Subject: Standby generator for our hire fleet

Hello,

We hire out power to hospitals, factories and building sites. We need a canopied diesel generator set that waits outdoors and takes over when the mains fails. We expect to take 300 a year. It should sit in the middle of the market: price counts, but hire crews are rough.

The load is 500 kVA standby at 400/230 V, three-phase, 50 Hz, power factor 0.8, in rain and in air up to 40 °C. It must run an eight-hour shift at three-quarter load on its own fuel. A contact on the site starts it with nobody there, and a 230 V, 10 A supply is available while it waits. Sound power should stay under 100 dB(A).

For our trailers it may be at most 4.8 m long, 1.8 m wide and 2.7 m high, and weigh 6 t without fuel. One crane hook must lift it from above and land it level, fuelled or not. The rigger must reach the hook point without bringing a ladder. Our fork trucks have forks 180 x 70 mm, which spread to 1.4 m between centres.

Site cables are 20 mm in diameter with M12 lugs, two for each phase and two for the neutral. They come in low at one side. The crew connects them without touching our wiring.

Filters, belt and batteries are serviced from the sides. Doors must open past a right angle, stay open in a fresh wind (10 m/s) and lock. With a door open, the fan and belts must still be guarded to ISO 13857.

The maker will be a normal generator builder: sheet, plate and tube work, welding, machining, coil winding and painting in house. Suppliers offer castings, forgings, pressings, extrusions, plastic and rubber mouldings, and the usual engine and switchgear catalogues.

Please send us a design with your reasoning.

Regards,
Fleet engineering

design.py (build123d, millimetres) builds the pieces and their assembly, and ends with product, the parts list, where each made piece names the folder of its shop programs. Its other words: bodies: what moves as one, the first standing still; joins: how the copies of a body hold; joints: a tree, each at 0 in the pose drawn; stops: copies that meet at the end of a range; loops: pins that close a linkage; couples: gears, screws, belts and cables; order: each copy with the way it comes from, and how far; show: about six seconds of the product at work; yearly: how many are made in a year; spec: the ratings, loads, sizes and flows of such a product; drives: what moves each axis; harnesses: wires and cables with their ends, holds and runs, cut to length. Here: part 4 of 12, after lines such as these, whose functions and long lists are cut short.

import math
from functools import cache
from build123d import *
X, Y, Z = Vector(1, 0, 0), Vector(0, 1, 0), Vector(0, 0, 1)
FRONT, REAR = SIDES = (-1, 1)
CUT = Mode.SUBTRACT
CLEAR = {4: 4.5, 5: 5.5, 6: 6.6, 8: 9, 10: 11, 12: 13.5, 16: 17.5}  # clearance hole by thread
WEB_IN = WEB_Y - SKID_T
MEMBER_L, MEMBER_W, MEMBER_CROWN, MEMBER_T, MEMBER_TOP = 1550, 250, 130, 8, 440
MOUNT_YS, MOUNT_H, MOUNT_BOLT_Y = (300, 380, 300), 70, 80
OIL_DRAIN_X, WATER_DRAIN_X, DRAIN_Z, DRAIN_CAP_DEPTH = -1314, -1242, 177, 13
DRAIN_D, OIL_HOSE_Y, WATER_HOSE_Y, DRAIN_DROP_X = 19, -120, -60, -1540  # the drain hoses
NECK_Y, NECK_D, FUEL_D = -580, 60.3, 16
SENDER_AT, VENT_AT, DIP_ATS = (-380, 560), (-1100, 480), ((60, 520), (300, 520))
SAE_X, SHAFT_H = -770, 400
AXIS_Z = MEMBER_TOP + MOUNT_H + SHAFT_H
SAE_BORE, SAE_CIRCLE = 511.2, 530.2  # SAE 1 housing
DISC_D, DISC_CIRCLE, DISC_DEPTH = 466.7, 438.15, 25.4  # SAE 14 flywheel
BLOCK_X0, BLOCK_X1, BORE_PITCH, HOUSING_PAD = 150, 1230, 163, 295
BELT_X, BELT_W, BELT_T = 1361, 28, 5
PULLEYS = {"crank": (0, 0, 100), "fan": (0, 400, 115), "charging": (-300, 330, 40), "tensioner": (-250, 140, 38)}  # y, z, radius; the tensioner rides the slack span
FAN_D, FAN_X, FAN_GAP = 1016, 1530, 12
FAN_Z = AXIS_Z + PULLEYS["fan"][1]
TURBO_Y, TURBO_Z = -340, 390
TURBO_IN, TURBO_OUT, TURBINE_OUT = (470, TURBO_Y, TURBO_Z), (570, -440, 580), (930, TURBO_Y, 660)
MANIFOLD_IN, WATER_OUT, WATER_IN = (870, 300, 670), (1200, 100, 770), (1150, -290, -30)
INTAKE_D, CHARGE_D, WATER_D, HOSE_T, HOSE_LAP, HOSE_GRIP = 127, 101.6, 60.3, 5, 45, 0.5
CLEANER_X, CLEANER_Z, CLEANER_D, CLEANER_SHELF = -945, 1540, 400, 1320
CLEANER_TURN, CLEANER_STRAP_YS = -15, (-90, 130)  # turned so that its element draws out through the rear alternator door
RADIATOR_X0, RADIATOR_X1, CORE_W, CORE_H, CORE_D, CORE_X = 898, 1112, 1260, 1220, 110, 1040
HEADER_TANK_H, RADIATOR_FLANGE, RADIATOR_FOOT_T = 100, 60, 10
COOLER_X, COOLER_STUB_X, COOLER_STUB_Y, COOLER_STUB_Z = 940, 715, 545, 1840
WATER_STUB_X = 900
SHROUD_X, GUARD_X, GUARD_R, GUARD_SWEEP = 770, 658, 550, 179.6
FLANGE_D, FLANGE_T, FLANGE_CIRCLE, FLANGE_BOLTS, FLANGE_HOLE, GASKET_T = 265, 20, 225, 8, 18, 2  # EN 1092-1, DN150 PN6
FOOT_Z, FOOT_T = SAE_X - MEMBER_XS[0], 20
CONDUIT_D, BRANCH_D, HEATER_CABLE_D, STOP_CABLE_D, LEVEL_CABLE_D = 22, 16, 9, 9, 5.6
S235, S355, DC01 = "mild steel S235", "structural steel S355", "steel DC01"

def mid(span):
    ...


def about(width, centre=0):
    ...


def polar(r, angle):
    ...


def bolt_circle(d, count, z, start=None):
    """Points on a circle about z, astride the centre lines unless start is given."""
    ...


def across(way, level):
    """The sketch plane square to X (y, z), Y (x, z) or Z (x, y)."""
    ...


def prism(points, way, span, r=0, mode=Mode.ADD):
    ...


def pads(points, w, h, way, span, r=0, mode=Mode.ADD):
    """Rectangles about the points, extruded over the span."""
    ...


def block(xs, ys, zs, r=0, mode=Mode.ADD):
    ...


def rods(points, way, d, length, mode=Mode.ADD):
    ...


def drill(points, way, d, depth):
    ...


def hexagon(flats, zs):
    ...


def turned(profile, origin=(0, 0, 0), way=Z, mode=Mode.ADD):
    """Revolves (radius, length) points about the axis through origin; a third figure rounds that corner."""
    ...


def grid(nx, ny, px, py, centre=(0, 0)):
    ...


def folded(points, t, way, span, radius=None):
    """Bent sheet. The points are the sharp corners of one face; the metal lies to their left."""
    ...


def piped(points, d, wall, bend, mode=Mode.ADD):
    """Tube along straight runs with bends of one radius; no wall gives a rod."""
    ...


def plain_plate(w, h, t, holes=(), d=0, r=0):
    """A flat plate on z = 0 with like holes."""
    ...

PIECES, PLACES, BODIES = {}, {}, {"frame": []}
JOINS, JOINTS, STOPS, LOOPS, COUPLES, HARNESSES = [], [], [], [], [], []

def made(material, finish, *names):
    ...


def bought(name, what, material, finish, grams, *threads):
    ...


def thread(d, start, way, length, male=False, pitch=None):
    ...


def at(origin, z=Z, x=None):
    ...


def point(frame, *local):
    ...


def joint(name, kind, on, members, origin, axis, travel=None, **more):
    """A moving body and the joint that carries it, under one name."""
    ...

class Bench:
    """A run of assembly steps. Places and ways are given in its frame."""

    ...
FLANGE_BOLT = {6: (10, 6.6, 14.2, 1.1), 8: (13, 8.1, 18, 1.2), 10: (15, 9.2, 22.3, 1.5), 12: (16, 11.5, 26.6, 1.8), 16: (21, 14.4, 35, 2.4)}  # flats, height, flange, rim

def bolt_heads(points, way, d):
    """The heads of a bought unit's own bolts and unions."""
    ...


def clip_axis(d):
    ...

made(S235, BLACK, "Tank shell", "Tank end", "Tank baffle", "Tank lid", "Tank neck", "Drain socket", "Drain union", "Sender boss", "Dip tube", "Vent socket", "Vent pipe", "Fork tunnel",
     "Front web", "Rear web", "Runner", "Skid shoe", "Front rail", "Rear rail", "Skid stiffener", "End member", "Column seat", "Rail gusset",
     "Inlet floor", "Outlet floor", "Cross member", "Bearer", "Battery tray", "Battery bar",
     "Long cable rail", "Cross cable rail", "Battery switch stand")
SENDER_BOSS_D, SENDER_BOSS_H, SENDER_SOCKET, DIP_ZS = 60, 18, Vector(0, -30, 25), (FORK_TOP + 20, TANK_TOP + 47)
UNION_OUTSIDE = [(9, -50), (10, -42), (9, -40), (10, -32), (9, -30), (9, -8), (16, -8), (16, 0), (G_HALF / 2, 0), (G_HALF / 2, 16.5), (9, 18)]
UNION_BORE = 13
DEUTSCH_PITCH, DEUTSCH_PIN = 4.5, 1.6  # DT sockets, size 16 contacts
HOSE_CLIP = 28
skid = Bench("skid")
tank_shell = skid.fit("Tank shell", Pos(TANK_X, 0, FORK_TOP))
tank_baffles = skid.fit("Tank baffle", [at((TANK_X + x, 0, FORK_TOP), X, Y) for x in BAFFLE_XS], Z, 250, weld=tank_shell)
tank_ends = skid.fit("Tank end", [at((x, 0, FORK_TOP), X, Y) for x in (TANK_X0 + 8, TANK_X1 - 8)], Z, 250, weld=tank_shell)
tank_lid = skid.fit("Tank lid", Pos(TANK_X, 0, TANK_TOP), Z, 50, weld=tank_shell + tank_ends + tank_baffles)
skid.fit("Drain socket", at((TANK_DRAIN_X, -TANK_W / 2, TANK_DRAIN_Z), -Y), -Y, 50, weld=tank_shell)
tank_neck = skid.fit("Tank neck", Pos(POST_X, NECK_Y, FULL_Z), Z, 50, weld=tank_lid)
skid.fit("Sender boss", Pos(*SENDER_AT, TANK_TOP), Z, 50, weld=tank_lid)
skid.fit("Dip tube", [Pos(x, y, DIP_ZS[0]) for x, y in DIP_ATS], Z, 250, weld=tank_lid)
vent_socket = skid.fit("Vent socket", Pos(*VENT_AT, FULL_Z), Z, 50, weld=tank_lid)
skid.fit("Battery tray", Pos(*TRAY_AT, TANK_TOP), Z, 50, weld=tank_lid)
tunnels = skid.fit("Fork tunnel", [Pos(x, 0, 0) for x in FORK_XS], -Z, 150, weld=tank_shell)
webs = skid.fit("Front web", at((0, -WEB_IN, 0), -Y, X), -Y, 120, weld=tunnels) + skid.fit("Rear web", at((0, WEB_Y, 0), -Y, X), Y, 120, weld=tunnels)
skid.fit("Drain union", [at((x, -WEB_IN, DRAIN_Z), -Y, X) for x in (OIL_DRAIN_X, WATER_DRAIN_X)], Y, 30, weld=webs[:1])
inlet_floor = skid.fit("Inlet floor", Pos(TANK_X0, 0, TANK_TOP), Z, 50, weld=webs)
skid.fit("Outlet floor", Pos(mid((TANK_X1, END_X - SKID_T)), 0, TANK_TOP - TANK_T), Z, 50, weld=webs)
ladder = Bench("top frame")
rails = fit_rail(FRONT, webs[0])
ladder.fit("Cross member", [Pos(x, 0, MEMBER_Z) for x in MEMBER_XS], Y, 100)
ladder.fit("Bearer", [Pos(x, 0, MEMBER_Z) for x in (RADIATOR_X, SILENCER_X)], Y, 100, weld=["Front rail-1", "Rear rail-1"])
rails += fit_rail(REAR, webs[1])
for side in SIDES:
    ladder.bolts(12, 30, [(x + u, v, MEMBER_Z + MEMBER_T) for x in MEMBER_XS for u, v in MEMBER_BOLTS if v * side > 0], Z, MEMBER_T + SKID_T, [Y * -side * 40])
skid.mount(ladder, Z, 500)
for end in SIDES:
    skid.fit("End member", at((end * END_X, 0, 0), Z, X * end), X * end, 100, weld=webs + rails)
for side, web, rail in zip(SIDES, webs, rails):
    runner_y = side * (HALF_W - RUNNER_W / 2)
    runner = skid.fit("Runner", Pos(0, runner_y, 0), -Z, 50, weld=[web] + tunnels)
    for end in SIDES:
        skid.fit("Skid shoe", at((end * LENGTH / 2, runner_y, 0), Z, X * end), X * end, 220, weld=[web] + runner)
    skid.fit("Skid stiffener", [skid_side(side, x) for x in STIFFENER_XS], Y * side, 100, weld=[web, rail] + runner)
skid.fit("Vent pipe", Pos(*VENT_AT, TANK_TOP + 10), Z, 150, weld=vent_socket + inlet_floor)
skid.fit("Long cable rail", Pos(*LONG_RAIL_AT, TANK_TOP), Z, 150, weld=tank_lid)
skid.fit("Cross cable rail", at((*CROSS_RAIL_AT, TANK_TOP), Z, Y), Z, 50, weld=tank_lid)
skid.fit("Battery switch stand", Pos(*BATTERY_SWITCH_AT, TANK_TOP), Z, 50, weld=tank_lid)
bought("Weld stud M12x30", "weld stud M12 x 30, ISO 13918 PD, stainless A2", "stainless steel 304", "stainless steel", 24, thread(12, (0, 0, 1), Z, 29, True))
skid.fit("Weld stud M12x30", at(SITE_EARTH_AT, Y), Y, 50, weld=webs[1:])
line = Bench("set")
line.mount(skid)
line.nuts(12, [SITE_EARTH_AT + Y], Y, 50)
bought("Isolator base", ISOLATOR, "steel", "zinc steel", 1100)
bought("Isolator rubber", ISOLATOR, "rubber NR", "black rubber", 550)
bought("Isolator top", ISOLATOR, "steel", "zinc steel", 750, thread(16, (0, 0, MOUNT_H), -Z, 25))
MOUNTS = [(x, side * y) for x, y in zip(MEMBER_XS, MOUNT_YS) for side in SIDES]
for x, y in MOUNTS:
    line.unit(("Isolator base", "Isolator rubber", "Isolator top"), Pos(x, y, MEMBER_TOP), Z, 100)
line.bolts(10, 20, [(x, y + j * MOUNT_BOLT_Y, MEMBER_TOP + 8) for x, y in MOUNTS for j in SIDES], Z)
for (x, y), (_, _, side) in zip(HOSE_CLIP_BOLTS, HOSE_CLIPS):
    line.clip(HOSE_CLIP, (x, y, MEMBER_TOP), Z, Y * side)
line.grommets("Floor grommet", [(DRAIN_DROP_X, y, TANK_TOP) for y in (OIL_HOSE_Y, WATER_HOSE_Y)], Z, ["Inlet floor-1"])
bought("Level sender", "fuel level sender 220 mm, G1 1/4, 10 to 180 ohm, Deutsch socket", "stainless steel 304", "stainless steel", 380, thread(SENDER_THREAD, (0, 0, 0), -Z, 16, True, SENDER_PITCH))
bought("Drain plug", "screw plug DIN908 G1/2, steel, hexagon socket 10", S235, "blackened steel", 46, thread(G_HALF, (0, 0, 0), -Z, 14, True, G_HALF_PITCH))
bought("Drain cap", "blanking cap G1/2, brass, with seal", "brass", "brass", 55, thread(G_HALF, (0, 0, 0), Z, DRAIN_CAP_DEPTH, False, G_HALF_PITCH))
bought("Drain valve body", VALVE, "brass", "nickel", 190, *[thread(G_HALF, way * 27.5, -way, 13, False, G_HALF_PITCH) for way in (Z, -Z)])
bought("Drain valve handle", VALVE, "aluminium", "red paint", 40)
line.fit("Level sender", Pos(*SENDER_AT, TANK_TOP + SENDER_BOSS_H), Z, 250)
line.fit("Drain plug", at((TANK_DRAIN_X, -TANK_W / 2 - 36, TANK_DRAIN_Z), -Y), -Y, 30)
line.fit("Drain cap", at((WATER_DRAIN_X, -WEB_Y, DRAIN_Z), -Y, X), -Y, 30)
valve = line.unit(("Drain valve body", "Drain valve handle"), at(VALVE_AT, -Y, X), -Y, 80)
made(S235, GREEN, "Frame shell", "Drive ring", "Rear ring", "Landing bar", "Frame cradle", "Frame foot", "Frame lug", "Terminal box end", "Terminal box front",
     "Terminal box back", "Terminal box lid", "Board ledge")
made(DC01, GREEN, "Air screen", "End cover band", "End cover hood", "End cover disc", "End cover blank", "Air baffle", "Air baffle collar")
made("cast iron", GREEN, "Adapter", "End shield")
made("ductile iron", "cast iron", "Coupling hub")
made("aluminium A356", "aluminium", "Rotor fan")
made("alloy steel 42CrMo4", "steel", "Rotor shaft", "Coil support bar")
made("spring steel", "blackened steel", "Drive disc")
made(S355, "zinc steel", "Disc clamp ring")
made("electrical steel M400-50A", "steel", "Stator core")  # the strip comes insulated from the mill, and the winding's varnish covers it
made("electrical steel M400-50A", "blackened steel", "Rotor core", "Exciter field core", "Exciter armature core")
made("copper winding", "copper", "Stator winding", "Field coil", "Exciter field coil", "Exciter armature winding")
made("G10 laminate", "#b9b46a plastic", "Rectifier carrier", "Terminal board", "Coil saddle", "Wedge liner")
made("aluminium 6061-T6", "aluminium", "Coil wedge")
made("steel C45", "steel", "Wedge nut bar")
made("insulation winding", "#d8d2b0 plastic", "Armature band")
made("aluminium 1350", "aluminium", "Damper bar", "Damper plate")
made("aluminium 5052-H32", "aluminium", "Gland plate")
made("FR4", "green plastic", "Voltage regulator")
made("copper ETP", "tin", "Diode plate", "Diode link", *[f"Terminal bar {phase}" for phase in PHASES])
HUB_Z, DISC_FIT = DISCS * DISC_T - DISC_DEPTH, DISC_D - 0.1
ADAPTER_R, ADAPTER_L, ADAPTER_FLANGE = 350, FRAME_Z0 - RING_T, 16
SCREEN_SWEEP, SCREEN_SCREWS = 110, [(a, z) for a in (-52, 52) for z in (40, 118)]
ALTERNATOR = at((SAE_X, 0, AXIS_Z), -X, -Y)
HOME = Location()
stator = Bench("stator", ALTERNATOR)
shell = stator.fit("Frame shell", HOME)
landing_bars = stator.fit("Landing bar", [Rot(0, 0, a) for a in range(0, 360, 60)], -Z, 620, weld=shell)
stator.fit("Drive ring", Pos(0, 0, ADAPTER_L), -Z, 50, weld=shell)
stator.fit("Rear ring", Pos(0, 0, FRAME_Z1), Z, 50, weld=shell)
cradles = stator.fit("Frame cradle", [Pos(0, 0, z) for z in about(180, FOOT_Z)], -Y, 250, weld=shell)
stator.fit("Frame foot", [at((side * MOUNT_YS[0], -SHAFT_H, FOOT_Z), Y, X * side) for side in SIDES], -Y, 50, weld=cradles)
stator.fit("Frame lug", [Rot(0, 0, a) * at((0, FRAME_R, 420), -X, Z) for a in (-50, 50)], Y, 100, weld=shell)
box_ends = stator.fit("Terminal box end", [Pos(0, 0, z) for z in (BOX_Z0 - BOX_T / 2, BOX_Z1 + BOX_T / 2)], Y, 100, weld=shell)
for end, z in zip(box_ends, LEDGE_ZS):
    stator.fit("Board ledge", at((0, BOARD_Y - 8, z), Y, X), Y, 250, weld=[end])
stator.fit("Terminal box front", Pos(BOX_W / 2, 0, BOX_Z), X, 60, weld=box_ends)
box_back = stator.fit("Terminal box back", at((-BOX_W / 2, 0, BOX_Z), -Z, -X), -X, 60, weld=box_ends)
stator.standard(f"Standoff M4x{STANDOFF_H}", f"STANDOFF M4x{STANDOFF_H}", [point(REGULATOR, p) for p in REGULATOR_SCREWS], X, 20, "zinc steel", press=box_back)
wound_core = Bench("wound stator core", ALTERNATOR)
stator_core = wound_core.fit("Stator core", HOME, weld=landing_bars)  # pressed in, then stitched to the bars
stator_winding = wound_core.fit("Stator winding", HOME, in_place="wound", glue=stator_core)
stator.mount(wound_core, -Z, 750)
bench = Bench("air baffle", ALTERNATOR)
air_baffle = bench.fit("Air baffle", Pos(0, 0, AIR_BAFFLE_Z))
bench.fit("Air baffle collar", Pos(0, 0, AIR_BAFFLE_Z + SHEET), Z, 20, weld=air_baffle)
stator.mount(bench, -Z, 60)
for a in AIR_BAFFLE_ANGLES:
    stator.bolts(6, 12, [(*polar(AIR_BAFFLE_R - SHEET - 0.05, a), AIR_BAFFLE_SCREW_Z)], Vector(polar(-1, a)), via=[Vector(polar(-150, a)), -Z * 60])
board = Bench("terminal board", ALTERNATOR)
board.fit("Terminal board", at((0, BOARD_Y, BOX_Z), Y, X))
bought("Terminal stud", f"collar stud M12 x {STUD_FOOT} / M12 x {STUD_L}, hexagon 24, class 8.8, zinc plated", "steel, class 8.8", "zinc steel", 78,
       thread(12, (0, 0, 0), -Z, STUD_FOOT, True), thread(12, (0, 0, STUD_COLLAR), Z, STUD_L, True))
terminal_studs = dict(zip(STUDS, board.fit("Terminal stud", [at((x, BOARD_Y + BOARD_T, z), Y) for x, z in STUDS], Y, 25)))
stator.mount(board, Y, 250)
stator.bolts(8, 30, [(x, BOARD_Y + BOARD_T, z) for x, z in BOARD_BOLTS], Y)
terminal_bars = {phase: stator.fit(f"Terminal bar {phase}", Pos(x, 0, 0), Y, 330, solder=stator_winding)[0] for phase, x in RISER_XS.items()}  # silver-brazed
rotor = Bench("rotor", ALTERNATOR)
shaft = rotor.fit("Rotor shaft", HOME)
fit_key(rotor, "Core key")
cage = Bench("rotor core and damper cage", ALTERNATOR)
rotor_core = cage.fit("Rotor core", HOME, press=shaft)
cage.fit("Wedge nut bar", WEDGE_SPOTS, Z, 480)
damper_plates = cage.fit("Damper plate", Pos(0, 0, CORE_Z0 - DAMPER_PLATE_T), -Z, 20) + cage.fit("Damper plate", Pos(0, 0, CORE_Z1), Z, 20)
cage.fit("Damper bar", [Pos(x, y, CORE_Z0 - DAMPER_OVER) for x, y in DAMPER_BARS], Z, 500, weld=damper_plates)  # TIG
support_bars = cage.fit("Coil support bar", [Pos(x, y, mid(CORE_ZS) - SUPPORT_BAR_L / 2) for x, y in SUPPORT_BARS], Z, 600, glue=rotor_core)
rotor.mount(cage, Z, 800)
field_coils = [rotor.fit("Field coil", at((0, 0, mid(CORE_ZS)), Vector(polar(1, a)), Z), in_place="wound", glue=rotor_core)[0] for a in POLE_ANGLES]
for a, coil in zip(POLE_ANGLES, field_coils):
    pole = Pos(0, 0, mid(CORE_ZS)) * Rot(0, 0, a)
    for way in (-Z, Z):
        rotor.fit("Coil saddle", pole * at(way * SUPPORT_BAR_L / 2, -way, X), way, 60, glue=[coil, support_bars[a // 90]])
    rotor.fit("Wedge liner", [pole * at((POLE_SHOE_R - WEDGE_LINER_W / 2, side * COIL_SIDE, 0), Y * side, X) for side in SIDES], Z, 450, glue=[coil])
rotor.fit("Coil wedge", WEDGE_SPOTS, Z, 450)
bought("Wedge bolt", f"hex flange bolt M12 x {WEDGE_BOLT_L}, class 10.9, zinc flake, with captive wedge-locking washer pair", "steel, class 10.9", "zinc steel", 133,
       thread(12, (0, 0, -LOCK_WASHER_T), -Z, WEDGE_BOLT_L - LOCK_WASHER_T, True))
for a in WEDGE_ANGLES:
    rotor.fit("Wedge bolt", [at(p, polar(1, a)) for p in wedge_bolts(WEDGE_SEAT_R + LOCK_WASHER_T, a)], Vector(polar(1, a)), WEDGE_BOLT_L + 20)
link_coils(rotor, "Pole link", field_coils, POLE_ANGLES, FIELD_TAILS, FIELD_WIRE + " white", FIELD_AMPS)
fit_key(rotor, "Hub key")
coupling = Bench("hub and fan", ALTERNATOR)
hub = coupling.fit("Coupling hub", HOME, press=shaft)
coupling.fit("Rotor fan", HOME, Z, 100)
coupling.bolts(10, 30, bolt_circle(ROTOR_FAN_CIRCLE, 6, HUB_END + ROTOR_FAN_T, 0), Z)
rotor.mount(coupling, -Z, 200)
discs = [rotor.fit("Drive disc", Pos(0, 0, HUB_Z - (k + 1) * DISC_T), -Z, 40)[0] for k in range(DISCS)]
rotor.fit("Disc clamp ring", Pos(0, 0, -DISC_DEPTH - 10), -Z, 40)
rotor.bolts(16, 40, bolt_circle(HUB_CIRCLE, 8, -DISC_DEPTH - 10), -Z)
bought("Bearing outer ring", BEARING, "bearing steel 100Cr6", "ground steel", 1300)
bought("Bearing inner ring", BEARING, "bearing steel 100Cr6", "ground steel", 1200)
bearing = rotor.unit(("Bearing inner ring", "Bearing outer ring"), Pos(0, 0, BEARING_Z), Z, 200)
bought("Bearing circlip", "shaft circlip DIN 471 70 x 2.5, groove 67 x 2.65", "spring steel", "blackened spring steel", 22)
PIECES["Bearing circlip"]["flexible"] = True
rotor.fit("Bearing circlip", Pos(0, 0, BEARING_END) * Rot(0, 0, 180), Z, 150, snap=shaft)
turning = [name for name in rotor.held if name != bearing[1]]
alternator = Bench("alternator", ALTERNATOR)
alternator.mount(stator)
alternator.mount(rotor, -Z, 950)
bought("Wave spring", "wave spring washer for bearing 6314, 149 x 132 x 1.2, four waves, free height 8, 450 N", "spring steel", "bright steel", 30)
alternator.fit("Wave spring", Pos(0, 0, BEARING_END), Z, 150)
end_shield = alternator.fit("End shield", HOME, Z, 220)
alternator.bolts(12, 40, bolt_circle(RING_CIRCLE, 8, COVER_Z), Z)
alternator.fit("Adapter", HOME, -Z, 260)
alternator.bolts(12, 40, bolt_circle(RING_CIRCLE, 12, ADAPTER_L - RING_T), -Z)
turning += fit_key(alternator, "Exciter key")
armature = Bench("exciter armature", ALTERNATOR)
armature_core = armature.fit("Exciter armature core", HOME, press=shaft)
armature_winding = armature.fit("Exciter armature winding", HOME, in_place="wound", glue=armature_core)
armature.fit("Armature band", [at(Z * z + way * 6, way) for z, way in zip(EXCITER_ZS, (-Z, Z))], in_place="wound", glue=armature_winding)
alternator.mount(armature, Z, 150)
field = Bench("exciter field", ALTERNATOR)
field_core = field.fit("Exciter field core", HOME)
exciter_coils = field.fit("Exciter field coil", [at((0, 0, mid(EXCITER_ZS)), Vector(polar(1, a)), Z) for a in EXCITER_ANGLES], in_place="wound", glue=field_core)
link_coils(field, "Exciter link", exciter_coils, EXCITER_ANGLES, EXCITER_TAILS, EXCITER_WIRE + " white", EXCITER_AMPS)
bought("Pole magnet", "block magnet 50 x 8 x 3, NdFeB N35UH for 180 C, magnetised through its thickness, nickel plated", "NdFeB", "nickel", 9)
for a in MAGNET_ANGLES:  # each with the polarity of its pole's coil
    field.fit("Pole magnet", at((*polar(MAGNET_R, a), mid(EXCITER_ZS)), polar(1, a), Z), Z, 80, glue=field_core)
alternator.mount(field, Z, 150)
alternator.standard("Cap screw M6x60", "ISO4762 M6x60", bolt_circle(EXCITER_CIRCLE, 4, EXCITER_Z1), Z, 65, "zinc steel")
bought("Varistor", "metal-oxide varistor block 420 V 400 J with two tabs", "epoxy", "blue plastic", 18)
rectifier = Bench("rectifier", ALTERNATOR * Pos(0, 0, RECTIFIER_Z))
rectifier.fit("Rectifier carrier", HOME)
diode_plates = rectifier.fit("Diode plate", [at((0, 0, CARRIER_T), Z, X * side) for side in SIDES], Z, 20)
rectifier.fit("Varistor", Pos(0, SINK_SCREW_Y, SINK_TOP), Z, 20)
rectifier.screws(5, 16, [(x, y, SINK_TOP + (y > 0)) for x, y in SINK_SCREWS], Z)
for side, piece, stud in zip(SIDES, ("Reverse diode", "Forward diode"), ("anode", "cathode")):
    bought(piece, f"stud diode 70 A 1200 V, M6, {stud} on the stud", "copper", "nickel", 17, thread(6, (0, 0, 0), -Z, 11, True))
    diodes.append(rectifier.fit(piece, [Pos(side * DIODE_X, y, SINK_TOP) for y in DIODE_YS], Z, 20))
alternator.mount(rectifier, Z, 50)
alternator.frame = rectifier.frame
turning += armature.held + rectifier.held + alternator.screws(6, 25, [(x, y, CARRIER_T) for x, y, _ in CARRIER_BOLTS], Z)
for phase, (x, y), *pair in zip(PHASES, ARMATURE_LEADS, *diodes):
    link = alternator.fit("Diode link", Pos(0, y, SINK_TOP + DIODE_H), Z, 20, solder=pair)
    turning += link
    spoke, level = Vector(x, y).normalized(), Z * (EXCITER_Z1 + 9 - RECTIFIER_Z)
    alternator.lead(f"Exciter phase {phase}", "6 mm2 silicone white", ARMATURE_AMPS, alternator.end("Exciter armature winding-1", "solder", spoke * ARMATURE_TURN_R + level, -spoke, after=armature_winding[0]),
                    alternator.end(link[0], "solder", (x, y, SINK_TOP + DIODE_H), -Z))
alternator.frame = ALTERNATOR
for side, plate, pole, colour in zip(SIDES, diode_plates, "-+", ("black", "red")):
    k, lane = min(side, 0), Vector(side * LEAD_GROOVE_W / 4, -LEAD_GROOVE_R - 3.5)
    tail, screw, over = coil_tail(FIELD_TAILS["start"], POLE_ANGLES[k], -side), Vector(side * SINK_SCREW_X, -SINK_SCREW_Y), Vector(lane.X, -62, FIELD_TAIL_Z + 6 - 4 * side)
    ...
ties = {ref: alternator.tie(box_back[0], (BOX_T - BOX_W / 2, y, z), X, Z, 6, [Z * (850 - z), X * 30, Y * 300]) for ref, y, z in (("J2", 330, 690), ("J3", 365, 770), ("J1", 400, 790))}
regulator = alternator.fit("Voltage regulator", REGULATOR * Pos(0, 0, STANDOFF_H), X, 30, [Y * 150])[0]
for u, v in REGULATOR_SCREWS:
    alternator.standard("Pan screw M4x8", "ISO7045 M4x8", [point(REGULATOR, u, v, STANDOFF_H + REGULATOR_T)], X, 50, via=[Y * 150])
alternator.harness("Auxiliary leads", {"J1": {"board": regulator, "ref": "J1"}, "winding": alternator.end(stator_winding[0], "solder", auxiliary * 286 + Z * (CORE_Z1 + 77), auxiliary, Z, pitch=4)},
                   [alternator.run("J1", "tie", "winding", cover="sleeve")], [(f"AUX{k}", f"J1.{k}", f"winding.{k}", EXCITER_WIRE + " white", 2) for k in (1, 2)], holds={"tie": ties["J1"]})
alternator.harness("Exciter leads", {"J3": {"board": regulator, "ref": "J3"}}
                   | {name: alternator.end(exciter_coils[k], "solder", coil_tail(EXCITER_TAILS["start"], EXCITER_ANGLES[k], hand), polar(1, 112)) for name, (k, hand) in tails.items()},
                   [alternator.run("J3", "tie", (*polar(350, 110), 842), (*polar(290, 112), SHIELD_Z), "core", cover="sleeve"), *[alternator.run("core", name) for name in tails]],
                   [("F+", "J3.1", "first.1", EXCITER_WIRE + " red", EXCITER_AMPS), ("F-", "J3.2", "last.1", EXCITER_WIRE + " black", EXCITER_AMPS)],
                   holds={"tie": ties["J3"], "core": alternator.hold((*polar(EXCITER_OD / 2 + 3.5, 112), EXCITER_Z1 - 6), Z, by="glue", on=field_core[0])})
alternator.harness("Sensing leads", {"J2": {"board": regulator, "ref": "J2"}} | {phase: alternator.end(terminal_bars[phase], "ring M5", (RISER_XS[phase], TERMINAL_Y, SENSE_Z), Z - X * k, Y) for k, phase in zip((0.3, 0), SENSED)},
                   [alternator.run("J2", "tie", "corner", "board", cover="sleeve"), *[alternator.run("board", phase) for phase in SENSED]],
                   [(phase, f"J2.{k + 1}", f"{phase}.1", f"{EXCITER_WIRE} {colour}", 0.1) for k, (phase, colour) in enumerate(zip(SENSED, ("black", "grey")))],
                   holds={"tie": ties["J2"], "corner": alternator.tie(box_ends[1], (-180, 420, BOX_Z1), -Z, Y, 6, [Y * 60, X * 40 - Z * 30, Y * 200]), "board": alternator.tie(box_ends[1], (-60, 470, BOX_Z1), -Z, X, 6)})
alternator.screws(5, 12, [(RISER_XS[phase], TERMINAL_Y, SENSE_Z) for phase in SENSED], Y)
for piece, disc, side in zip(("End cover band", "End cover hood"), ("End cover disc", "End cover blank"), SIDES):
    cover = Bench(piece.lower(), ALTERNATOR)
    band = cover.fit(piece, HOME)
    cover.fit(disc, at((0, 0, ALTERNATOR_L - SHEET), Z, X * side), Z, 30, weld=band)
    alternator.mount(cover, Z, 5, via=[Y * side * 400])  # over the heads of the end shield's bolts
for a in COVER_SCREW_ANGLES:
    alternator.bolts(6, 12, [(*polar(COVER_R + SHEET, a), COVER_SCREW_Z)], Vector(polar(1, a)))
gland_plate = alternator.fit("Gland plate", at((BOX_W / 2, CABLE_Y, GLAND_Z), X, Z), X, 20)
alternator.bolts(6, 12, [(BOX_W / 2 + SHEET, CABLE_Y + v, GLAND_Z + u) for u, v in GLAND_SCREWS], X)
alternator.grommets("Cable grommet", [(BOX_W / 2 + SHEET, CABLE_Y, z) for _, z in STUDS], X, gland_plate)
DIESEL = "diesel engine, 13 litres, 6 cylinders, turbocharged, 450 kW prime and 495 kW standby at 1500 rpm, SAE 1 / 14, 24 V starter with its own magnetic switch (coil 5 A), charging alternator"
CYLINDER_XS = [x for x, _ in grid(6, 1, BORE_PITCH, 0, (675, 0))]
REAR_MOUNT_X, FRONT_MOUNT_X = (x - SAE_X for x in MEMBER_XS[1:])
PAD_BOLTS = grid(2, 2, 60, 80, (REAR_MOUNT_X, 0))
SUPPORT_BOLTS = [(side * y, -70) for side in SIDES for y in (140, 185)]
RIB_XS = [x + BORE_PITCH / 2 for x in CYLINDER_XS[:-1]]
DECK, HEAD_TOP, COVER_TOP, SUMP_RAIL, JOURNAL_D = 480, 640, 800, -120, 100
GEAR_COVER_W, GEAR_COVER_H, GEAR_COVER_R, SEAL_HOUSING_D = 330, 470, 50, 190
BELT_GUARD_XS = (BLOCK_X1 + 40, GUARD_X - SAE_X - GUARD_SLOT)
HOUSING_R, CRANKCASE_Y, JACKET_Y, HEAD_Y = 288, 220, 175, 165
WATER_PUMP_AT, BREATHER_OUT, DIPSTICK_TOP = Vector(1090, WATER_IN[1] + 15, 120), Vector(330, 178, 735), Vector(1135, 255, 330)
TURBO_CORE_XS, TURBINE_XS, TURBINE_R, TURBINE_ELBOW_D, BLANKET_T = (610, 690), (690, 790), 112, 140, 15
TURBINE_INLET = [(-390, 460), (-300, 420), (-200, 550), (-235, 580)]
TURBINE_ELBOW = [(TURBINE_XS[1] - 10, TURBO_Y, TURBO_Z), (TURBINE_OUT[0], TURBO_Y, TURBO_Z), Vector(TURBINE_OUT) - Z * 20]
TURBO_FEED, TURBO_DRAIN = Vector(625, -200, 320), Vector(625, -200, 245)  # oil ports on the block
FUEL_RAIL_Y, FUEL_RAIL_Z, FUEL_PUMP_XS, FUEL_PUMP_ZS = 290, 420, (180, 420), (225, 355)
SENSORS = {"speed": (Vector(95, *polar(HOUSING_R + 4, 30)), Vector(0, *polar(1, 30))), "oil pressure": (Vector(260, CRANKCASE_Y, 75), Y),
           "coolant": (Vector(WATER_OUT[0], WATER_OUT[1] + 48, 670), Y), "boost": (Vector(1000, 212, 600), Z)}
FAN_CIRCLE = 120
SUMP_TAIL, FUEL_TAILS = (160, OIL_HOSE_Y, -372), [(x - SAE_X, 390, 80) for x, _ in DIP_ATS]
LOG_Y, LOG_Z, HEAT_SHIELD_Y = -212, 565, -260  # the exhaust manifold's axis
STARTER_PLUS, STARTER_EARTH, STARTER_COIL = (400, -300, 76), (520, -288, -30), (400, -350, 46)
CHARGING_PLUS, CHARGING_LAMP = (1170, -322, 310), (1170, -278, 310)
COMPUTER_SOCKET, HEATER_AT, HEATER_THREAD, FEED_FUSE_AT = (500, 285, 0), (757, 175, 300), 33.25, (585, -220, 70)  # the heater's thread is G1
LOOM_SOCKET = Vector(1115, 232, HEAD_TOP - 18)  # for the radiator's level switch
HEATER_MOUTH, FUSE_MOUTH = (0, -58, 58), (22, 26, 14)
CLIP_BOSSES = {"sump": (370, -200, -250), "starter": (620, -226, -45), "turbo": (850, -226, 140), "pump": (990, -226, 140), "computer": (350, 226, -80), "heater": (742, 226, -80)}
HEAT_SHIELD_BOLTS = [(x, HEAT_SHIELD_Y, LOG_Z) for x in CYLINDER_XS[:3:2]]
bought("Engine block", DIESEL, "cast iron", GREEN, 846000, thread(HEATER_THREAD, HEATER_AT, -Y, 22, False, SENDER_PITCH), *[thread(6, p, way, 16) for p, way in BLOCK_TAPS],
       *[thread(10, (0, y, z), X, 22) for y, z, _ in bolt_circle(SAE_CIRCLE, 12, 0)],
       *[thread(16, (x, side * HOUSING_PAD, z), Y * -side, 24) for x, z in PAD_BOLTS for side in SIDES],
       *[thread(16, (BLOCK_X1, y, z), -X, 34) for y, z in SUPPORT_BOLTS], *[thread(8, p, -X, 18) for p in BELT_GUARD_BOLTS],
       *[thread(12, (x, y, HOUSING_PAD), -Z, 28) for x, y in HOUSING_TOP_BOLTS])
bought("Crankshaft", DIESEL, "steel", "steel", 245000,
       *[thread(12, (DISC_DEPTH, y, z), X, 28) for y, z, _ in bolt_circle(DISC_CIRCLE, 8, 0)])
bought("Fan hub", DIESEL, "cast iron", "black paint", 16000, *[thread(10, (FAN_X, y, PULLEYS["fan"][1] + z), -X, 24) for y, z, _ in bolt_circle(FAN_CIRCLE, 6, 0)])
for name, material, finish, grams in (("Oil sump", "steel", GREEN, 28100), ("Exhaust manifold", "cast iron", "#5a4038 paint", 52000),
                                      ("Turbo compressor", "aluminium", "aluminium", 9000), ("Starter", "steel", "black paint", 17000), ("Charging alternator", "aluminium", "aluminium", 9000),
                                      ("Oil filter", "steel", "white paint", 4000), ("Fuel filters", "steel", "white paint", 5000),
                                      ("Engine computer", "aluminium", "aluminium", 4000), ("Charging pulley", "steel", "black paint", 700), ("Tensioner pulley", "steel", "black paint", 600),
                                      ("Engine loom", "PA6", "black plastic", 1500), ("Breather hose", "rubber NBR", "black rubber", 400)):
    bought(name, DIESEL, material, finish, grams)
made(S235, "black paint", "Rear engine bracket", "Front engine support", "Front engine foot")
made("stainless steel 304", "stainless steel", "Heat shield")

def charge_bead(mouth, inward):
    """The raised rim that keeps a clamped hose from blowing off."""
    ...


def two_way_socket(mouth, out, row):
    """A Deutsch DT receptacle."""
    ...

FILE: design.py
def rocker_cover():
    seat, breather = HEAD_TOP + 25, (BREATHER_OUT.X + 150, BREATHER_OUT.Z)
    with BuildPart() as cover:
        block((190, 1150), about(300), (HEAD_TOP, COVER_TOP), 35)
        fillet(cover.edges().group_by(Axis.Z)[-1], 25)
        pads([(x, side * 150) for x in RIB_XS for side in SIDES], 44, 60, Z, (seat, COVER_TOP), 18, CUT)
        bolt_heads([(x, side * 136, seat) for x in RIB_XS for side in SIDES], Z, 8)
        pads(grid(1, 4, 0, 50, (620, 0)), 740, 10, Z, (COVER_TOP, COVER_TOP + 5), 4)  # ribs
        rods([(1070, -50, COVER_TOP)], Z, 65, 28)  # oil filler
        pads([(1070, -50)], 80, 14, Z, (COVER_TOP + 18, COVER_TOP + 36), 6)
        pads([breather], 300, 90, Y, (100, 200), 25)
        bolt_heads([(x, 200, z) for x, z in grid(3, 2, 130, 60, breather)], Y, 6)
    return cover.part


def make_breather_hose():
    x, y, z = BLOCK_X0 + 15, CRANKCASE_Y + 12, BREATHER_OUT.Z
    with BuildPart() as hose:
        piped([BREATHER_OUT, BREATHER_OUT - X * 70, (x, y, z - 60), (x, y, SUMP_RAIL - 120)], 24, 3, 72)
    return hose.part


def make_oil_sump():
    x, y, _ = DIPSTICK_TOP
    with BuildPart() as sump:
        prism([(200, SUMP_RAIL - 12), (215, -410), (760, -410), (880, -300), (1170, -300), (1190, SUMP_RAIL - 12)], Y, about(350))
        fillet(sump.edges().filter_by_position(Axis.Z, -500, SUMP_RAIL - 20), 30)
        block((175, 1215), about(420), (SUMP_RAIL - 12, SUMP_RAIL), 25)
        bolt_heads([(u, v, SUMP_RAIL - 12) for u, v in grid(11, 2, 98, 388, (695, 0))], -Z, 10)
        pads(grid(5, 1, 98, 0, (499, -265)), 16, 190, Y, about(362), 7)  # stiffening beads
        piped([(x, 160, -230), (x, y, -170), DIPSTICK_TOP], 14, 0, 60)
        turned([(0, 0), (10, 0), (10, 12), (4, 22), (4, 34), (0, 34)], DIPSTICK_TOP)
        turned([(15, -5, 3), (24, -5, 3), (24, 5, 3), (15, 5, 3)], DIPSTICK_TOP + Z * 54, Y)
        rods([SUMP_TAIL], X, DRAIN_D, 65)
        drill([SUMP_TAIL], X, UNION_BORE, 100)
        rods([CLIP_BOSSES["sump"]], Y, 20, 30)
        drill([CLIP_BOSSES["sump"]], Y, 6, 16)
    return sump.part


def turbine_housing(over=0, mode=Mode.ADD):
    """Scroll and outlet elbow, or a skin this far over them."""
    x0, x1 = TURBINE_XS
    turned([(0, x0), (TURBINE_R + over, x0, 40), (TURBINE_R + over, x1 + over, 40 + over), (0, x1 + over)], (0, TURBO_Y, TURBO_Z), X, mode)
    piped(TURBINE_ELBOW, TURBINE_ELBOW_D + 2 * over, 0, 110, mode)


def make_exhaust_manifold():
    x, y, z = TURBINE_OUT
    ports = [(cx, LOG_Z) for cx in CYLINDER_XS]
    with BuildPart() as manifold:
        rods([(CYLINDER_XS[0] - 45, LOG_Y, LOG_Z)], X, 72, 5 * BORE_PITCH + 90)
        fillet(manifold.edges().filter_by(GeomType.CIRCLE), 12)
        rods([(cx - 20, LOG_Y, LOG_Z) for cx in RIB_XS[1::2]], X, 82, 40)  # slip joints
        pads(ports, 66, 60, Y, (LOG_Y, -HEAD_Y), 14)
        pads(ports, 76, 130, Y, (-HEAD_Y - 7, -HEAD_Y), 24)
        bolt_heads([(cx, -HEAD_Y - 7, level) for cx in CYLINDER_XS for level in about(104, LOG_Z)], -Y, 8)
        rods(HEAT_SHIELD_BOLTS, Y, 22, 25)
        drill(HEAT_SHIELD_BOLTS, Y, 8, 18)
        turbine_housing()
        prism(TURBINE_INLET, X, about(70, mid(TURBINE_XS)))
        rods([TURBINE_OUT], -Z, FLANGE_D, FLANGE_T)
        drill([TURBINE_OUT], -Z, TURBINE_ELBOW_D - 14, 140)
        drill([(x + u, y + v, z) for u, v, _ in bolt_circle(FLANGE_CIRCLE, FLANGE_BOLTS, 0)], -Z, 16, FLANGE_T)
        add(turbo_core())
    return manifold.part


def make_turbine_blanket():
    with BuildPart() as blanket:
        turbine_housing(BLANKET_T)
        turbine_housing(-2, CUT)  # laced tight
        prism(TURBINE_INLET, X, about(70, mid(TURBINE_XS)), mode=CUT)
        drill([(TURBINE_XS[0], TURBO_Y, TURBO_Z)], X, 2 * TURBINE_R - 30, 20)
    return blanket.part


def turbo_core():
    (x0, x1), middle = TURBO_CORE_XS, Vector(mid(TURBO_CORE_XS), TURBO_Y, TURBO_Z)
    with BuildPart() as core:  # the bearing housing between two V-bands, with its oil feed and drain
        turned([(0, x0), (66, x0), (66, x0 + 14), (44, x0 + 18), (44, x1 - 18), (66, x1 - 14), (66, x1), (0, x1)], (0, TURBO_Y, TURBO_Z), X)
        piped([middle, middle + Z * 85, middle + (0, 100, 85), TURBO_FEED - Y * 40, TURBO_FEED], 10, 0, 20)
        piped([middle, middle - Z * 105, TURBO_DRAIN - Y * 50, TURBO_DRAIN], 22, 0, 40)
        bolt_heads([TURBO_FEED], -Y, 12)
        rods([TURBO_DRAIN], -Y, 40, 8)
        rods([middle - Z * 52], Z, 30, 104)
    return core.part


def make_heat_shield():
    with BuildPart() as shield:  # between the manifold and the compressor's hoses
        folded([(LOG_Y + 30, LOG_Z + 46), (HEAT_SHIELD_Y - 1, LOG_Z + 46), (HEAT_SHIELD_Y - 1, LOG_Z - 42), (LOG_Y, LOG_Z - 42)], 1, X, (CYLINDER_XS[0] - 55, CYLINDER_XS[2] + 95))
        drill(HEAT_SHIELD_BOLTS, -Y, CLEAR[8], 1)
    return shield.part


def make_turbo_compressor():
    x, back = TURBO_IN[0], TURBO_CORE_XS[0]
    with BuildPart() as housing:
        turned([(0, x), (INTAKE_D / 2, x), (INTAKE_D / 2, x + 55), (80, x + 70), (80, back), (0, back)], (0, TURBO_Y, TURBO_Z), X)
        turned([(0, x + 60), (128, x + 60, 36), (128, back - 2, 36), (0, back - 2)], (0, TURBO_Y - 10, TURBO_Z - 4), X)  # the scroll grows toward its outlet
        turned([(0, 0), (CHARGE_D / 2, 0), (CHARGE_D / 2, 70), (34, TURBO_OUT[2] - TURBO_Z), (0, TURBO_OUT[2] - TURBO_Z)], TURBO_OUT, -Z)
        charge_bead(TURBO_OUT, -Z)
        drill([TURBO_IN], X, INTAKE_D - 10, 60)
        drill([TURBO_OUT], -Z, CHARGE_D - 10, 60)
    return housing.part


def make_starter():
    (back, y, z), solenoid = STARTER_EARTH, Vector(0, STARTER_PLUS[1], 58)
    with BuildPart() as starter:
        pads([(y + 8, z)], 120, 170, X, (BLOCK_X0, 172), 30)
        bolt_heads([(172, y + 46, level) for level in about(128, z)], X, 12)
        turned([(0, 172), (46, 172), (52, 240), (62, 250), (62, 275), (59, 275), (59, 470), (62, 470), (62, back, 14), (0, back)], (0, y, z), X)
        turned([(0, 195), (30, 195, 12), (36, 245), (36, 372), (38, 372), (38, STARTER_PLUS[0]), (0, STARTER_PLUS[0])], solenoid, X)
        pads([(solenoid.Y, 20)], 44, 80, X, (205, 245))  # the shift lever's housing
        turned([(0, 0), (20, 0, 3), (20, 60, 5), (0, 60)], STARTER_COIL, -X)  # the magnetic switch, which feeds the solenoid from the battery stud
        for spot, way, d in ENGINE_STUDS["Starter"]:
            rods([spot], way, d, 2 * d + 2)
    return starter.part


def make_charging_alternator():
    (y, z, _), back = PULLEYS["charging"], CHARGING_PLUS[0]
    with BuildPart() as unit:
        turned([(0, back), (78, back, 18), (78, 1235), (74, 1235), (74, 1270), (78, 1270), (78, 1335, 18), (30, BELT_X - 8), (11, BELT_X - 8), (11, BELT_X + BELT_W + 5), (0, BELT_X + BELT_W + 5)],
               (0, y, z), X)
        for x in (back, 1290):  # air slots in both end frames
            drill([(x, y + u, z + v) for u, v, _ in bolt_circle(150, 18, 0)], X, 13, 45)
        pads([(mid((y, -JACKET_Y)), z)], -JACKET_Y - y, 50, X, (1180, 1225))
        pads([(mid((y, -GEAR_COVER_W / 2)), z)], -GEAR_COVER_W / 2 - y, 156, X, about(10, BELT_GUARD_XS[0]))  # its front foot, on the gear cover
        for spot, way, d in ENGINE_STUDS["Charging alternator"]:
            rods([spot], way, d, 2 * d + 2)
    return unit.part


def filter_can(x, y, z, d, length):
    """A spin-on element under its head, with the rolled seam."""
    r = d / 2
    turned([(0, 0), (r - 8, 0), (r - 8, 6), (r + 2, 6), (r + 2, 14), (r, 14), (r, length, 18), (0, length)], (x, y, z), -Z)


def make_oil_filter():
    with BuildPart() as unit:
        block((790, 930), (-360, -220), (50, 100), 12)
        filter_can(860, -292, 50, 120, 290)
        bolt_heads([(x, -360, 75) for x in about(90, 860)], -Y, 12)
    return unit.part


def make_fuel_filters():
    with BuildPart() as unit:  # water separator and fine filter
        block((800, 1090), (220, 345), (55, 105), 12)
        filter_can(870, 285, 55, 110, 280)
        filter_can(1020, 285, 55, 95, 220)
        rods([(870, 285, -245)], Z, 22, 25)  # water drain
        turned([(0, 0), (12, 0), (12, 25), (22, 25), (22, 40, 5), (0, 40)], (870, 295, 105))  # priming pump
        bolt_heads([(x, 345, 80) for x in about(100, 950)], Y, 10)
        rods(FUEL_TAILS, -Y, FUEL_D, 45)
        drill(FUEL_TAILS, -Y, FUEL_D - 4, 100)
    return unit.part


def injection_system():
    y, z, (x0, x1), (foot, top) = FUEL_RAIL_Y, FUEL_RAIL_Z, FUEL_PUMP_XS, FUEL_PUMP_ZS
    pump = mid(FUEL_PUMP_XS), mid(FUEL_PUMP_ZS)
    with BuildPart() as unit:  # pump, rail, injector pipes, and the feed and return pipes from the filter head
        pads([pump], x1 - x0, top - foot, Y, (192, 320), 25)
        bolt_heads([(u, 320, v) for u, v in grid(3, 2, 95, 90, pump)], Y, 8)
        rods([(230, y, z)], X, 36, 880)
        pads([(x, z) for x in RIB_XS[1::3]], 24, 26, Y, (192, y + 22))
        bolt_heads([(x, y + 22, z) for x in RIB_XS[1::3]], Y, 10)
        for x in about(60, 340):  # pumping heads
            turned([(0, 0), (24, 0), (24, 22), (11, 22), (11, 36), (5, 36), (5, z - top), (0, z - top)], (x, y, top))
        for x in CYLINDER_XS:
            piped([(x, y, z), (x, y, DECK - 15), (x, JACKET_Y + 5, DECK - 15)], 8, 0, 14)
        bolt_heads([(x, y, z + 14) for x in CYLINDER_XS], Z, 12)
        bolt_heads([(x, JACKET_Y + 5, DECK - 15) for x in CYLINDER_XS], Y, 12)
        for lane, rise, port in ((90, x1 + 90, top - 35), (70, x1 + 60, foot + 35)):
            piped([(800, 322, lane), (rise, 322, lane), (rise, 305, port), (x1 - 5, 305, port)], 12, 0, 30)
            bolt_heads([(x1, 305, port)], X, 12)
    return unit.part


def make_engine_computer():
    x, y, z = COMPUTER_SOCKET
    with BuildPart() as unit:
        pads([(x + 60, z)], 280, 190, Y, (CRANKCASE_Y, 254), 14)
        pads(grid(15, 2, 14, 124, (x + 60, z)), 4, 50, Y, (254, 266))  # fins
        bolt_heads([(u, 254, v) for u, v in grid(2, 2, 250, 160, (x + 60, z))], Y, 8)
        pads([(x, z), (x + 120, z)], 70, 45, Y, (254, y), 6)
        pads([(x, z)], 20.5, 16.4, Y, (y - 15, y), mode=CUT)
        rods([(x + u, y - 2, z + v) for u, v in grid(3, 2, DEUTSCH_PITCH, DEUTSCH_PITCH)], -Y, DEUTSCH_PIN, 20)
    return unit.part


def make_engine_loom():
    plug, y, z = Vector(COMPUTER_SOCKET) + (120, 12, 0), 210, 165
    riser, over = Vector(1170, JACKET_Y + 14, 0), Z * (HEAD_TOP - 18)
    tips = {name: spot + way * 36 for name, (spot, way) in SENSORS.items()}
    with BuildPart() as loom:  # from the computer to the sensors, the pump's metering valve and the injectors
        pads([(plug.X, plug.Z)], 62, 40, Y, about(24, plug.Y), 5)
        piped([tips["speed"], tips["speed"] + X * 85, (235, y, z), (riser.X, y, z), riser + Z * 250, riser + over, (CYLINDER_XS[0], riser.Y, over.Z)], 16, 0, 35)
        piped([plug, plug + Z * 130, (plug.X, y, z)], 14, 0, 35)
        piped([(460, y, z), (460, 250, mid(FUEL_PUMP_ZS)), (FUEL_PUMP_XS[1], 250, mid(FUEL_PUMP_ZS))], 10, 0, 20)
        piped([tips["oil pressure"], tips["oil pressure"] + Z * 60, (tips["oil pressure"].X + 20, y, z)], 8, 0, 20)
        piped([tips["coolant"], tips["coolant"] - Z * 90, riser + Z * 540], 8, 0, 20)
        piped([tips["boost"], tips["boost"] - X * 30, (tips["boost"].X - 55, riser.Y, over.Z)], 8, 0, 20)
        pads([(x, over.Z) for x in CYLINDER_XS], 30, 24, Y, (HEAD_Y, riser.Y + 11), 4)
        for spot, way in SENSORS.values():
            rods([spot + way * FLANGE_BOLT[16][1]], way, 20, 34)
        two_way_socket(LOOM_SOCKET, Y, X)
    return loom.part


def make_coolant_heater():
    with BuildPart() as heater:  # its element stands in the water jacket
        turned([(0, -120), (13, -120, 8), (13, -18), (HEATER_THREAD / 2, -18), (HEATER_THREAD / 2, 14), (36, 14), (36, 90, 8), (0, 90)])
        hexagon(46, (0, 14))
        rods([HEATER_MOUTH], Y, 19, 30)
        drill([HEATER_MOUTH], Y, HEATER_CABLE_D + 0.2, 20)
    return heater.part


def make_feed_fuse():
    with BuildPart() as holder:
        block(about(20), (-10, 20), (0, 3), 3)
        block(about(44), (12, 40), (0, 26), 3)
        drill([(0, 0, 0)], Z, CLEAR[6], 3)
    return holder.part


def make_rear_engine_bracket():
    with BuildPart() as bracket:
        folded([(0, 70), (0, -SHAFT_H), (135, -SHAFT_H)], FOOT_T, X, about(110))
        drill([(x - REAR_MOUNT_X, 0, z) for x, z in PAD_BOLTS], Y, CLEAR[16], FOOT_T)
        drill([(0, MOUNT_YS[1] - HOUSING_PAD, -SHAFT_H)], Z, CLEAR[16], FOOT_T)
    return bracket.part


def make_front_engine_support():
    half = [(360, FOOT_T - SHAFT_H), (360, -345), (232, -295), (215, -35), (110, -35), (90, -125)]
    with BuildPart() as support:
        prism(half + [(-y, z) for y, z in half[::-1]], Z, (0, FOOT_T), 8)
        drill(SUPPORT_BOLTS, Z, CLEAR[16], FOOT_T)
        block(about(260), (-310, -195), (0, FOOT_T), 40, CUT)
    return support.part


def make_front_engine_foot():
    return plain_plate(130, 130, FOOT_T, [(0, 0)], CLEAR[16], 8)


def make_fan_belt():
    wheels = list(PULLEYS.values())

    def loop(out):
        normals = [math.degrees(math.atan2(b[1] - a[1], b[0] - a[0]) - math.acos((a[2] - b[2]) / math.dist(a[:2], b[:2]))) for a, b in zip(wheels, wheels[1:] + wheels[:1])]
        arcs = [[Vector(y, z) + Vector(polar(r + out, a + (b - a) % 360 * f)) for f in (0, 0.5, 1)] for (y, z, r), a, b in zip(wheels, normals[-1:] + normals, normals)]
        return Wire([e for arc, after in zip(arcs, arcs[1:] + arcs[:1]) for e in (Edge.make_three_point_arc(*arc), Edge.make_line(arc[2], after[0]))])

    with BuildPart() as belt:
        extrude(across(X, BELT_X) * Face(loop(BELT_T), [loop(0)]), BELT_W, dir=X)
    return belt.part


def make_radiator_fan():
    with BuildPart() as blade:
        for r, chord, angle in ((150, 110, 42), (FAN_D / 2, 190, 24)):
            with BuildSketch(across(X, r)):
                Rectangle(chord, 7, rotation=angle)
        loft()
        rods([(0, 0, -100)], Z, FAN_D, 200, Mode.INTERSECT)
    with BuildPart() as fan:
        turned([(25.05, 0), (140, 0), (140, -42), (175, -42), (175, 42), (140, 42), (140, 6), (25.05, 6)])
        with PolarLocations(0, 8):
            add(blade.part)
        drill(bolt_circle(FAN_CIRCLE, 6, 0), Z, CLEAR[10], 6)
    return fan.part


ENGINE = Pos(SAE_X, 0, AXIS_Z)

PIECES["Exhaust manifold"]["threads"] = [thread(16, Vector(TURBINE_OUT) + Vector(p), -Z, FLANGE_T) for p in bolt_circle(FLANGE_CIRCLE, FLANGE_BOLTS, 0)] + [thread(8, p, Y, 18) for p in HEAT_SHIELD_BOLTS]
PIECES["Oil sump"]["threads"] = [thread(6, CLIP_BOSSES["sump"], Y, 16)]
ENGINE_STUDS = {"Starter": [(STARTER_PLUS, X, 12), (STARTER_EARTH, X, 12), (STARTER_COIL, X, 6)], "Charging alternator": [(CHARGING_PLUS, -X, 8), (CHARGING_LAMP, -X, 6)]}
for piece, studs in ENGINE_STUDS.items():
    PIECES[piece]["threads"] = [thread(d, spot, way, 2 * d + 2, True) for spot, way, d in studs]
power = Bench("engine and alternator", ENGINE)
power.unit([name for name, piece in PIECES.items() if piece.get("bought") == DIESEL], HOME)
power.fit("Heat shield", HOME, -Y, 85)
power.bolts(8, 16, [Vector(p) - Y for p in HEAT_SHIELD_BOLTS], -Y)
bought("Turbine blanket", "laced glass-fibre blanket for the turbine housing and its elbow, 15 thick, 750 C", "glass fibre fabric", "white fabric", 1300)
power.fit("Turbine blanket", HOME, in_place="tied")
for side in SIDES:
    power.fit("Rear engine bracket", at((REAR_MOUNT_X, side * HOUSING_PAD, 0), Z, X * side), Y * side, 50)
    power.bolts(16, 40, [(x, side * (HOUSING_PAD + FOOT_T), z) for x, z in PAD_BOLTS], Y * side)
support = Bench("front support", ENGINE)
support_plate = support.fit("Front engine support", at((BLOCK_X1, 0, 0), X, Y))
support.fit("Front engine foot", [Pos(FRONT_MOUNT_X, side * MOUNT_YS[2], -SHAFT_H) for side in SIDES], -Z, 40, weld=support_plate)
power.mount(support, -Z, 300)
power.bolts(16, 40, [(BLOCK_X1 + FOOT_T, y, z) for y, z in SUPPORT_BOLTS], X)
power.mount(alternator, -X, 150)
power.frame = ALTERNATOR
for d, spots, body in ((10, bolt_circle(SAE_CIRCLE, 12, ADAPTER_FLANGE), []), (12, bolt_circle(DISC_CIRCLE, 8, HUB_Z), turning)):
    for x, y, z in spots:  # each is passed in through the nearest window of the adapter
        u, v = polar(315, 25)
        body += power.bolts(d, 30, [(x, y, z)], Z, via=[Z * (ADAPTER_FLANGE + 8 - z), Vector(math.copysign(u, x) - x, math.copysign(v, y) - y), Z * 20])
for turn, way in ((0, X), (180, -X)):
    power.fit("Air screen", Rot(0, 0, turn), way, 200)
    for a in sorted({a for a, _ in SCREEN_SCREWS}):
        power.bolts(6, 12, [(*polar(ADAPTER_R + 1.5, a + turn), z) for b, z in SCREEN_SCREWS if b == a], Vector(polar(1, a + turn)))
line.mount(power, Z, 300)
for side in SIDES:
    line.bolts(16, 40, [(x, y, MEMBER_TOP + MOUNT_H + FOOT_T) for x, y in MOUNTS if y * side > 0], Z)
bought("Fan belt", "ribbed belt 8PK 1720", "rubber EPDM", "black rubber", 300)
bought("Radiator fan", "pusher fan 1016 mm, 8 blades, 8 m3/s at 1300 rpm", "PA6-GF30", "black plastic", 11000)
line.fit("Fan belt", ENGINE, in_place="wound")
fan = line.fit("Radiator fan", at((SAE_X + FAN_X, 0, FAN_Z), X, Y), X, 100)
fan += line.bolts(10, 25, [(SAE_X + FAN_X + 6, y, FAN_Z + z) for y, z, _ in bolt_circle(FAN_CIRCLE, 6, 0)], X)
joint("crank", "hinge", "frame", ["Crankshaft-1"] + turning, ENGINE.position, -X)
for name, wheel, members in (("fan", "fan", ["Fan hub-1"] + fan), ("charging pulley", "charging", ["Charging pulley-1"]), ("tensioner pulley", "tensioner", ["Tensioner pulley-1"])):
    joint(name, "hinge", "frame", members, point(ENGINE, BELT_X, *PULLEYS[wheel][:2]), -X)
    COUPLES.append({"follows": name, "drive": "crank", "between": [members[0], "Crankshaft-1"], "belt": "Fan belt-1"})


# ================================================================ Intake, charge air and cooling
made(S235, "black paint", "Cleaner bracket", "Cleaner gusset", "Radiator side", "Radiator foot", "Fan shroud", "Guard face", "Guard band", "Guard flange", "Guard rim", "Guard strap",
     "Belt guard", "Belt guard lug", "Front belt guard plate", "Rear belt guard plate")
made("stainless steel 304", "stainless steel", "Intake pipe", "Hot charge pipe", "Cold charge pipe", "Hose bead")
made("aluminium 5052-H32", "black paint", "Top tank", "Bottom tank", "Expansion tank end", "Level switch plate")
made("aluminium 6063-T6", "black paint", "Expansion tank")
made("aluminium 6061-T6", "black paint", "Header tank end", "Water stub", "Drain stub", "Radiator neck")
turbo_in, turbo_out, turbine_out, manifold_in, water_out, water_in = (point(ENGINE, p) for p in (TURBO_IN, TURBO_OUT, TURBINE_OUT, MANIFOLD_IN, WATER_OUT, WATER_IN))
PIPE_GAP, PIPE_T, INTAKE_BEND, CHARGE_BEND = 10, 3, 254, 200
SHELF_XS, SHELF_YS, SHELF_T = (-190, SAE_X + 25 - CLEANER_X), (-150, 190), 6
CLEANER_WAY, CLEANER_SPIGOT, ELBOW_LEG = Y.rotate(Axis.Z, CLEANER_TURN), -210, 150
CLEANER_OUT, INTAKE_CORNER = (Vector(CLEANER_X, 0, CLEANER_Z) + CLEANER_WAY * along for along in (CLEANER_SPIGOT, TURBO_Y / CLEANER_WAY.Y))
INTAKE_KNEE = turbo_in - X * 180
INTAKE_WAY = (INTAKE_KNEE - INTAKE_CORNER).normalized()
ELBOW_ROUTE = [CLEANER_OUT + CLEANER_WAY * HOSE_LAP, INTAKE_CORNER, INTAKE_CORNER + INTAKE_WAY * (ELBOW_LEG + HOSE_LAP)]
INTAKE_ROUTE = [INTAKE_CORNER + INTAKE_WAY * ELBOW_LEG, INTAKE_KNEE, turbo_in - X * PIPE_GAP]
HOT_ROUTE, COLD_ROUTE = ([port + Z * PIPE_GAP, (port.X, port.Y, COOLER_STUB_Z), (knee, side * COOLER_STUB_Y, COOLER_STUB_Z), (COOLER_STUB_X - PIPE_GAP, side * COOLER_STUB_Y, COOLER_STUB_Z)]
                         for port, knee, side in ((turbo_out, 190, FRONT), (manifold_in, 480, REAR)))
BOTTOM_STUB, TOP_STUB = (Vector(WATER_STUB_X, port.Y, FAN_Z + side * (CORE_H + HEADER_TANK_H) / 2) for port, side in zip((water_in, water_out), SIDES))
TOP_HOSE_ROUTE = [water_out - Z * HOSE_LAP, (water_out.X, water_out.Y, TOP_STUB.Z), TOP_STUB + X * HOSE_LAP]
BOTTOM_HOSE_ROUTE = [water_in + Z * HOSE_LAP, (water_in.X, water_in.Y, BOTTOM_STUB.Z), BOTTOM_STUB + X * HOSE_LAP]
TANK_END_T, TANK_BOLT_XS, TANK_BOLT_DEPTH, COOLER_BOLT_ZS = 25, (-25, 25), 17, (-450, 450)
RADIATOR_HOOK_DROP, RADIATOR_HOOK_D = 32, 36  # holes for lifting hooks, under the top stub
TANK_WALL_X, DRAIN_STUB_L, TAIL_LAP, SMALL_BEND = CORE_X - CORE_D / 2 + 5, 50, 38, 90
WATER_STUB_L, RADIATOR_NECK_H, RADIATOR_NECK_BORE = TANK_WALL_X - WATER_STUB_X, 45, 38
DRAIN_STUB = Vector(TANK_WALL_X - DRAIN_STUB_L, WATER_HOSE_Y, BOTTOM_STUB.Z - 26)
HOSE_Z, sump_tail, fuel_tail = MEMBER_TOP + clip_axis(HOSE_CLIP).Z, point(ENGINE, SUMP_TAIL), point(ENGINE, FUEL_TAILS[0])
OIL_DRAIN_ROUTE, WATER_DRAIN_ROUTE = ([tail + X * TAIL_LAP, tail - X * 130, (tail.X - 330, tail.Y, HOSE_Z), (DRAIN_DROP_X, tail.Y, HOSE_Z), (DRAIN_DROP_X, tail.Y, DRAIN_Z), (x, tail.Y, DRAIN_Z),
                                       (x, -WEB_IN - UNION_OUTSIDE[0][1] - TAIL_LAP, DRAIN_Z)] for tail, x in ((sump_tail, OIL_DRAIN_X), (DRAIN_STUB, WATER_DRAIN_X)))
FUEL_ROUTE = [(*DIP_ATS[0], DIP_ZS[1] - TAIL_LAP), (*DIP_ATS[0], fuel_tail.Z), fuel_tail - Y * TAIL_LAP]
RADIATOR_ZS = (MEMBER_TOP + RADIATOR_FOOT_T, FAN_Z + CORE_H / 2 + HEADER_TANK_H)
GUARD_BOLTS = [polar(GUARD_R + 22, a) for a in (-70, -20, 20, 70)]
GUARD_T, GUARD_EYE_R, GUARD_RIM_W, GUARD_RIM_T = 3, 63, 24, 6
GUARD_RINGS, GUARD_ZONES = 36, ((165, 4), (300, 8), (GUARD_R, 16))  # up to this radius, so many slots in a quarter
GUARD_STRAP_RS, GUARD_STRAP_W, GUARD_STRAP_BOLT_RS = (100, 515), 48, (200, 470)
GUARD_RIM_BOLTS = [polar(GUARD_R - GUARD_RIM_W / 2, side * a) for side in SIDES for a in (20, 70)]
GUARD_STRAP_BOLTS = [(r, side * GUARD_STRAP_W / 4) for r in GUARD_STRAP_BOLT_RS for side in SIDES]
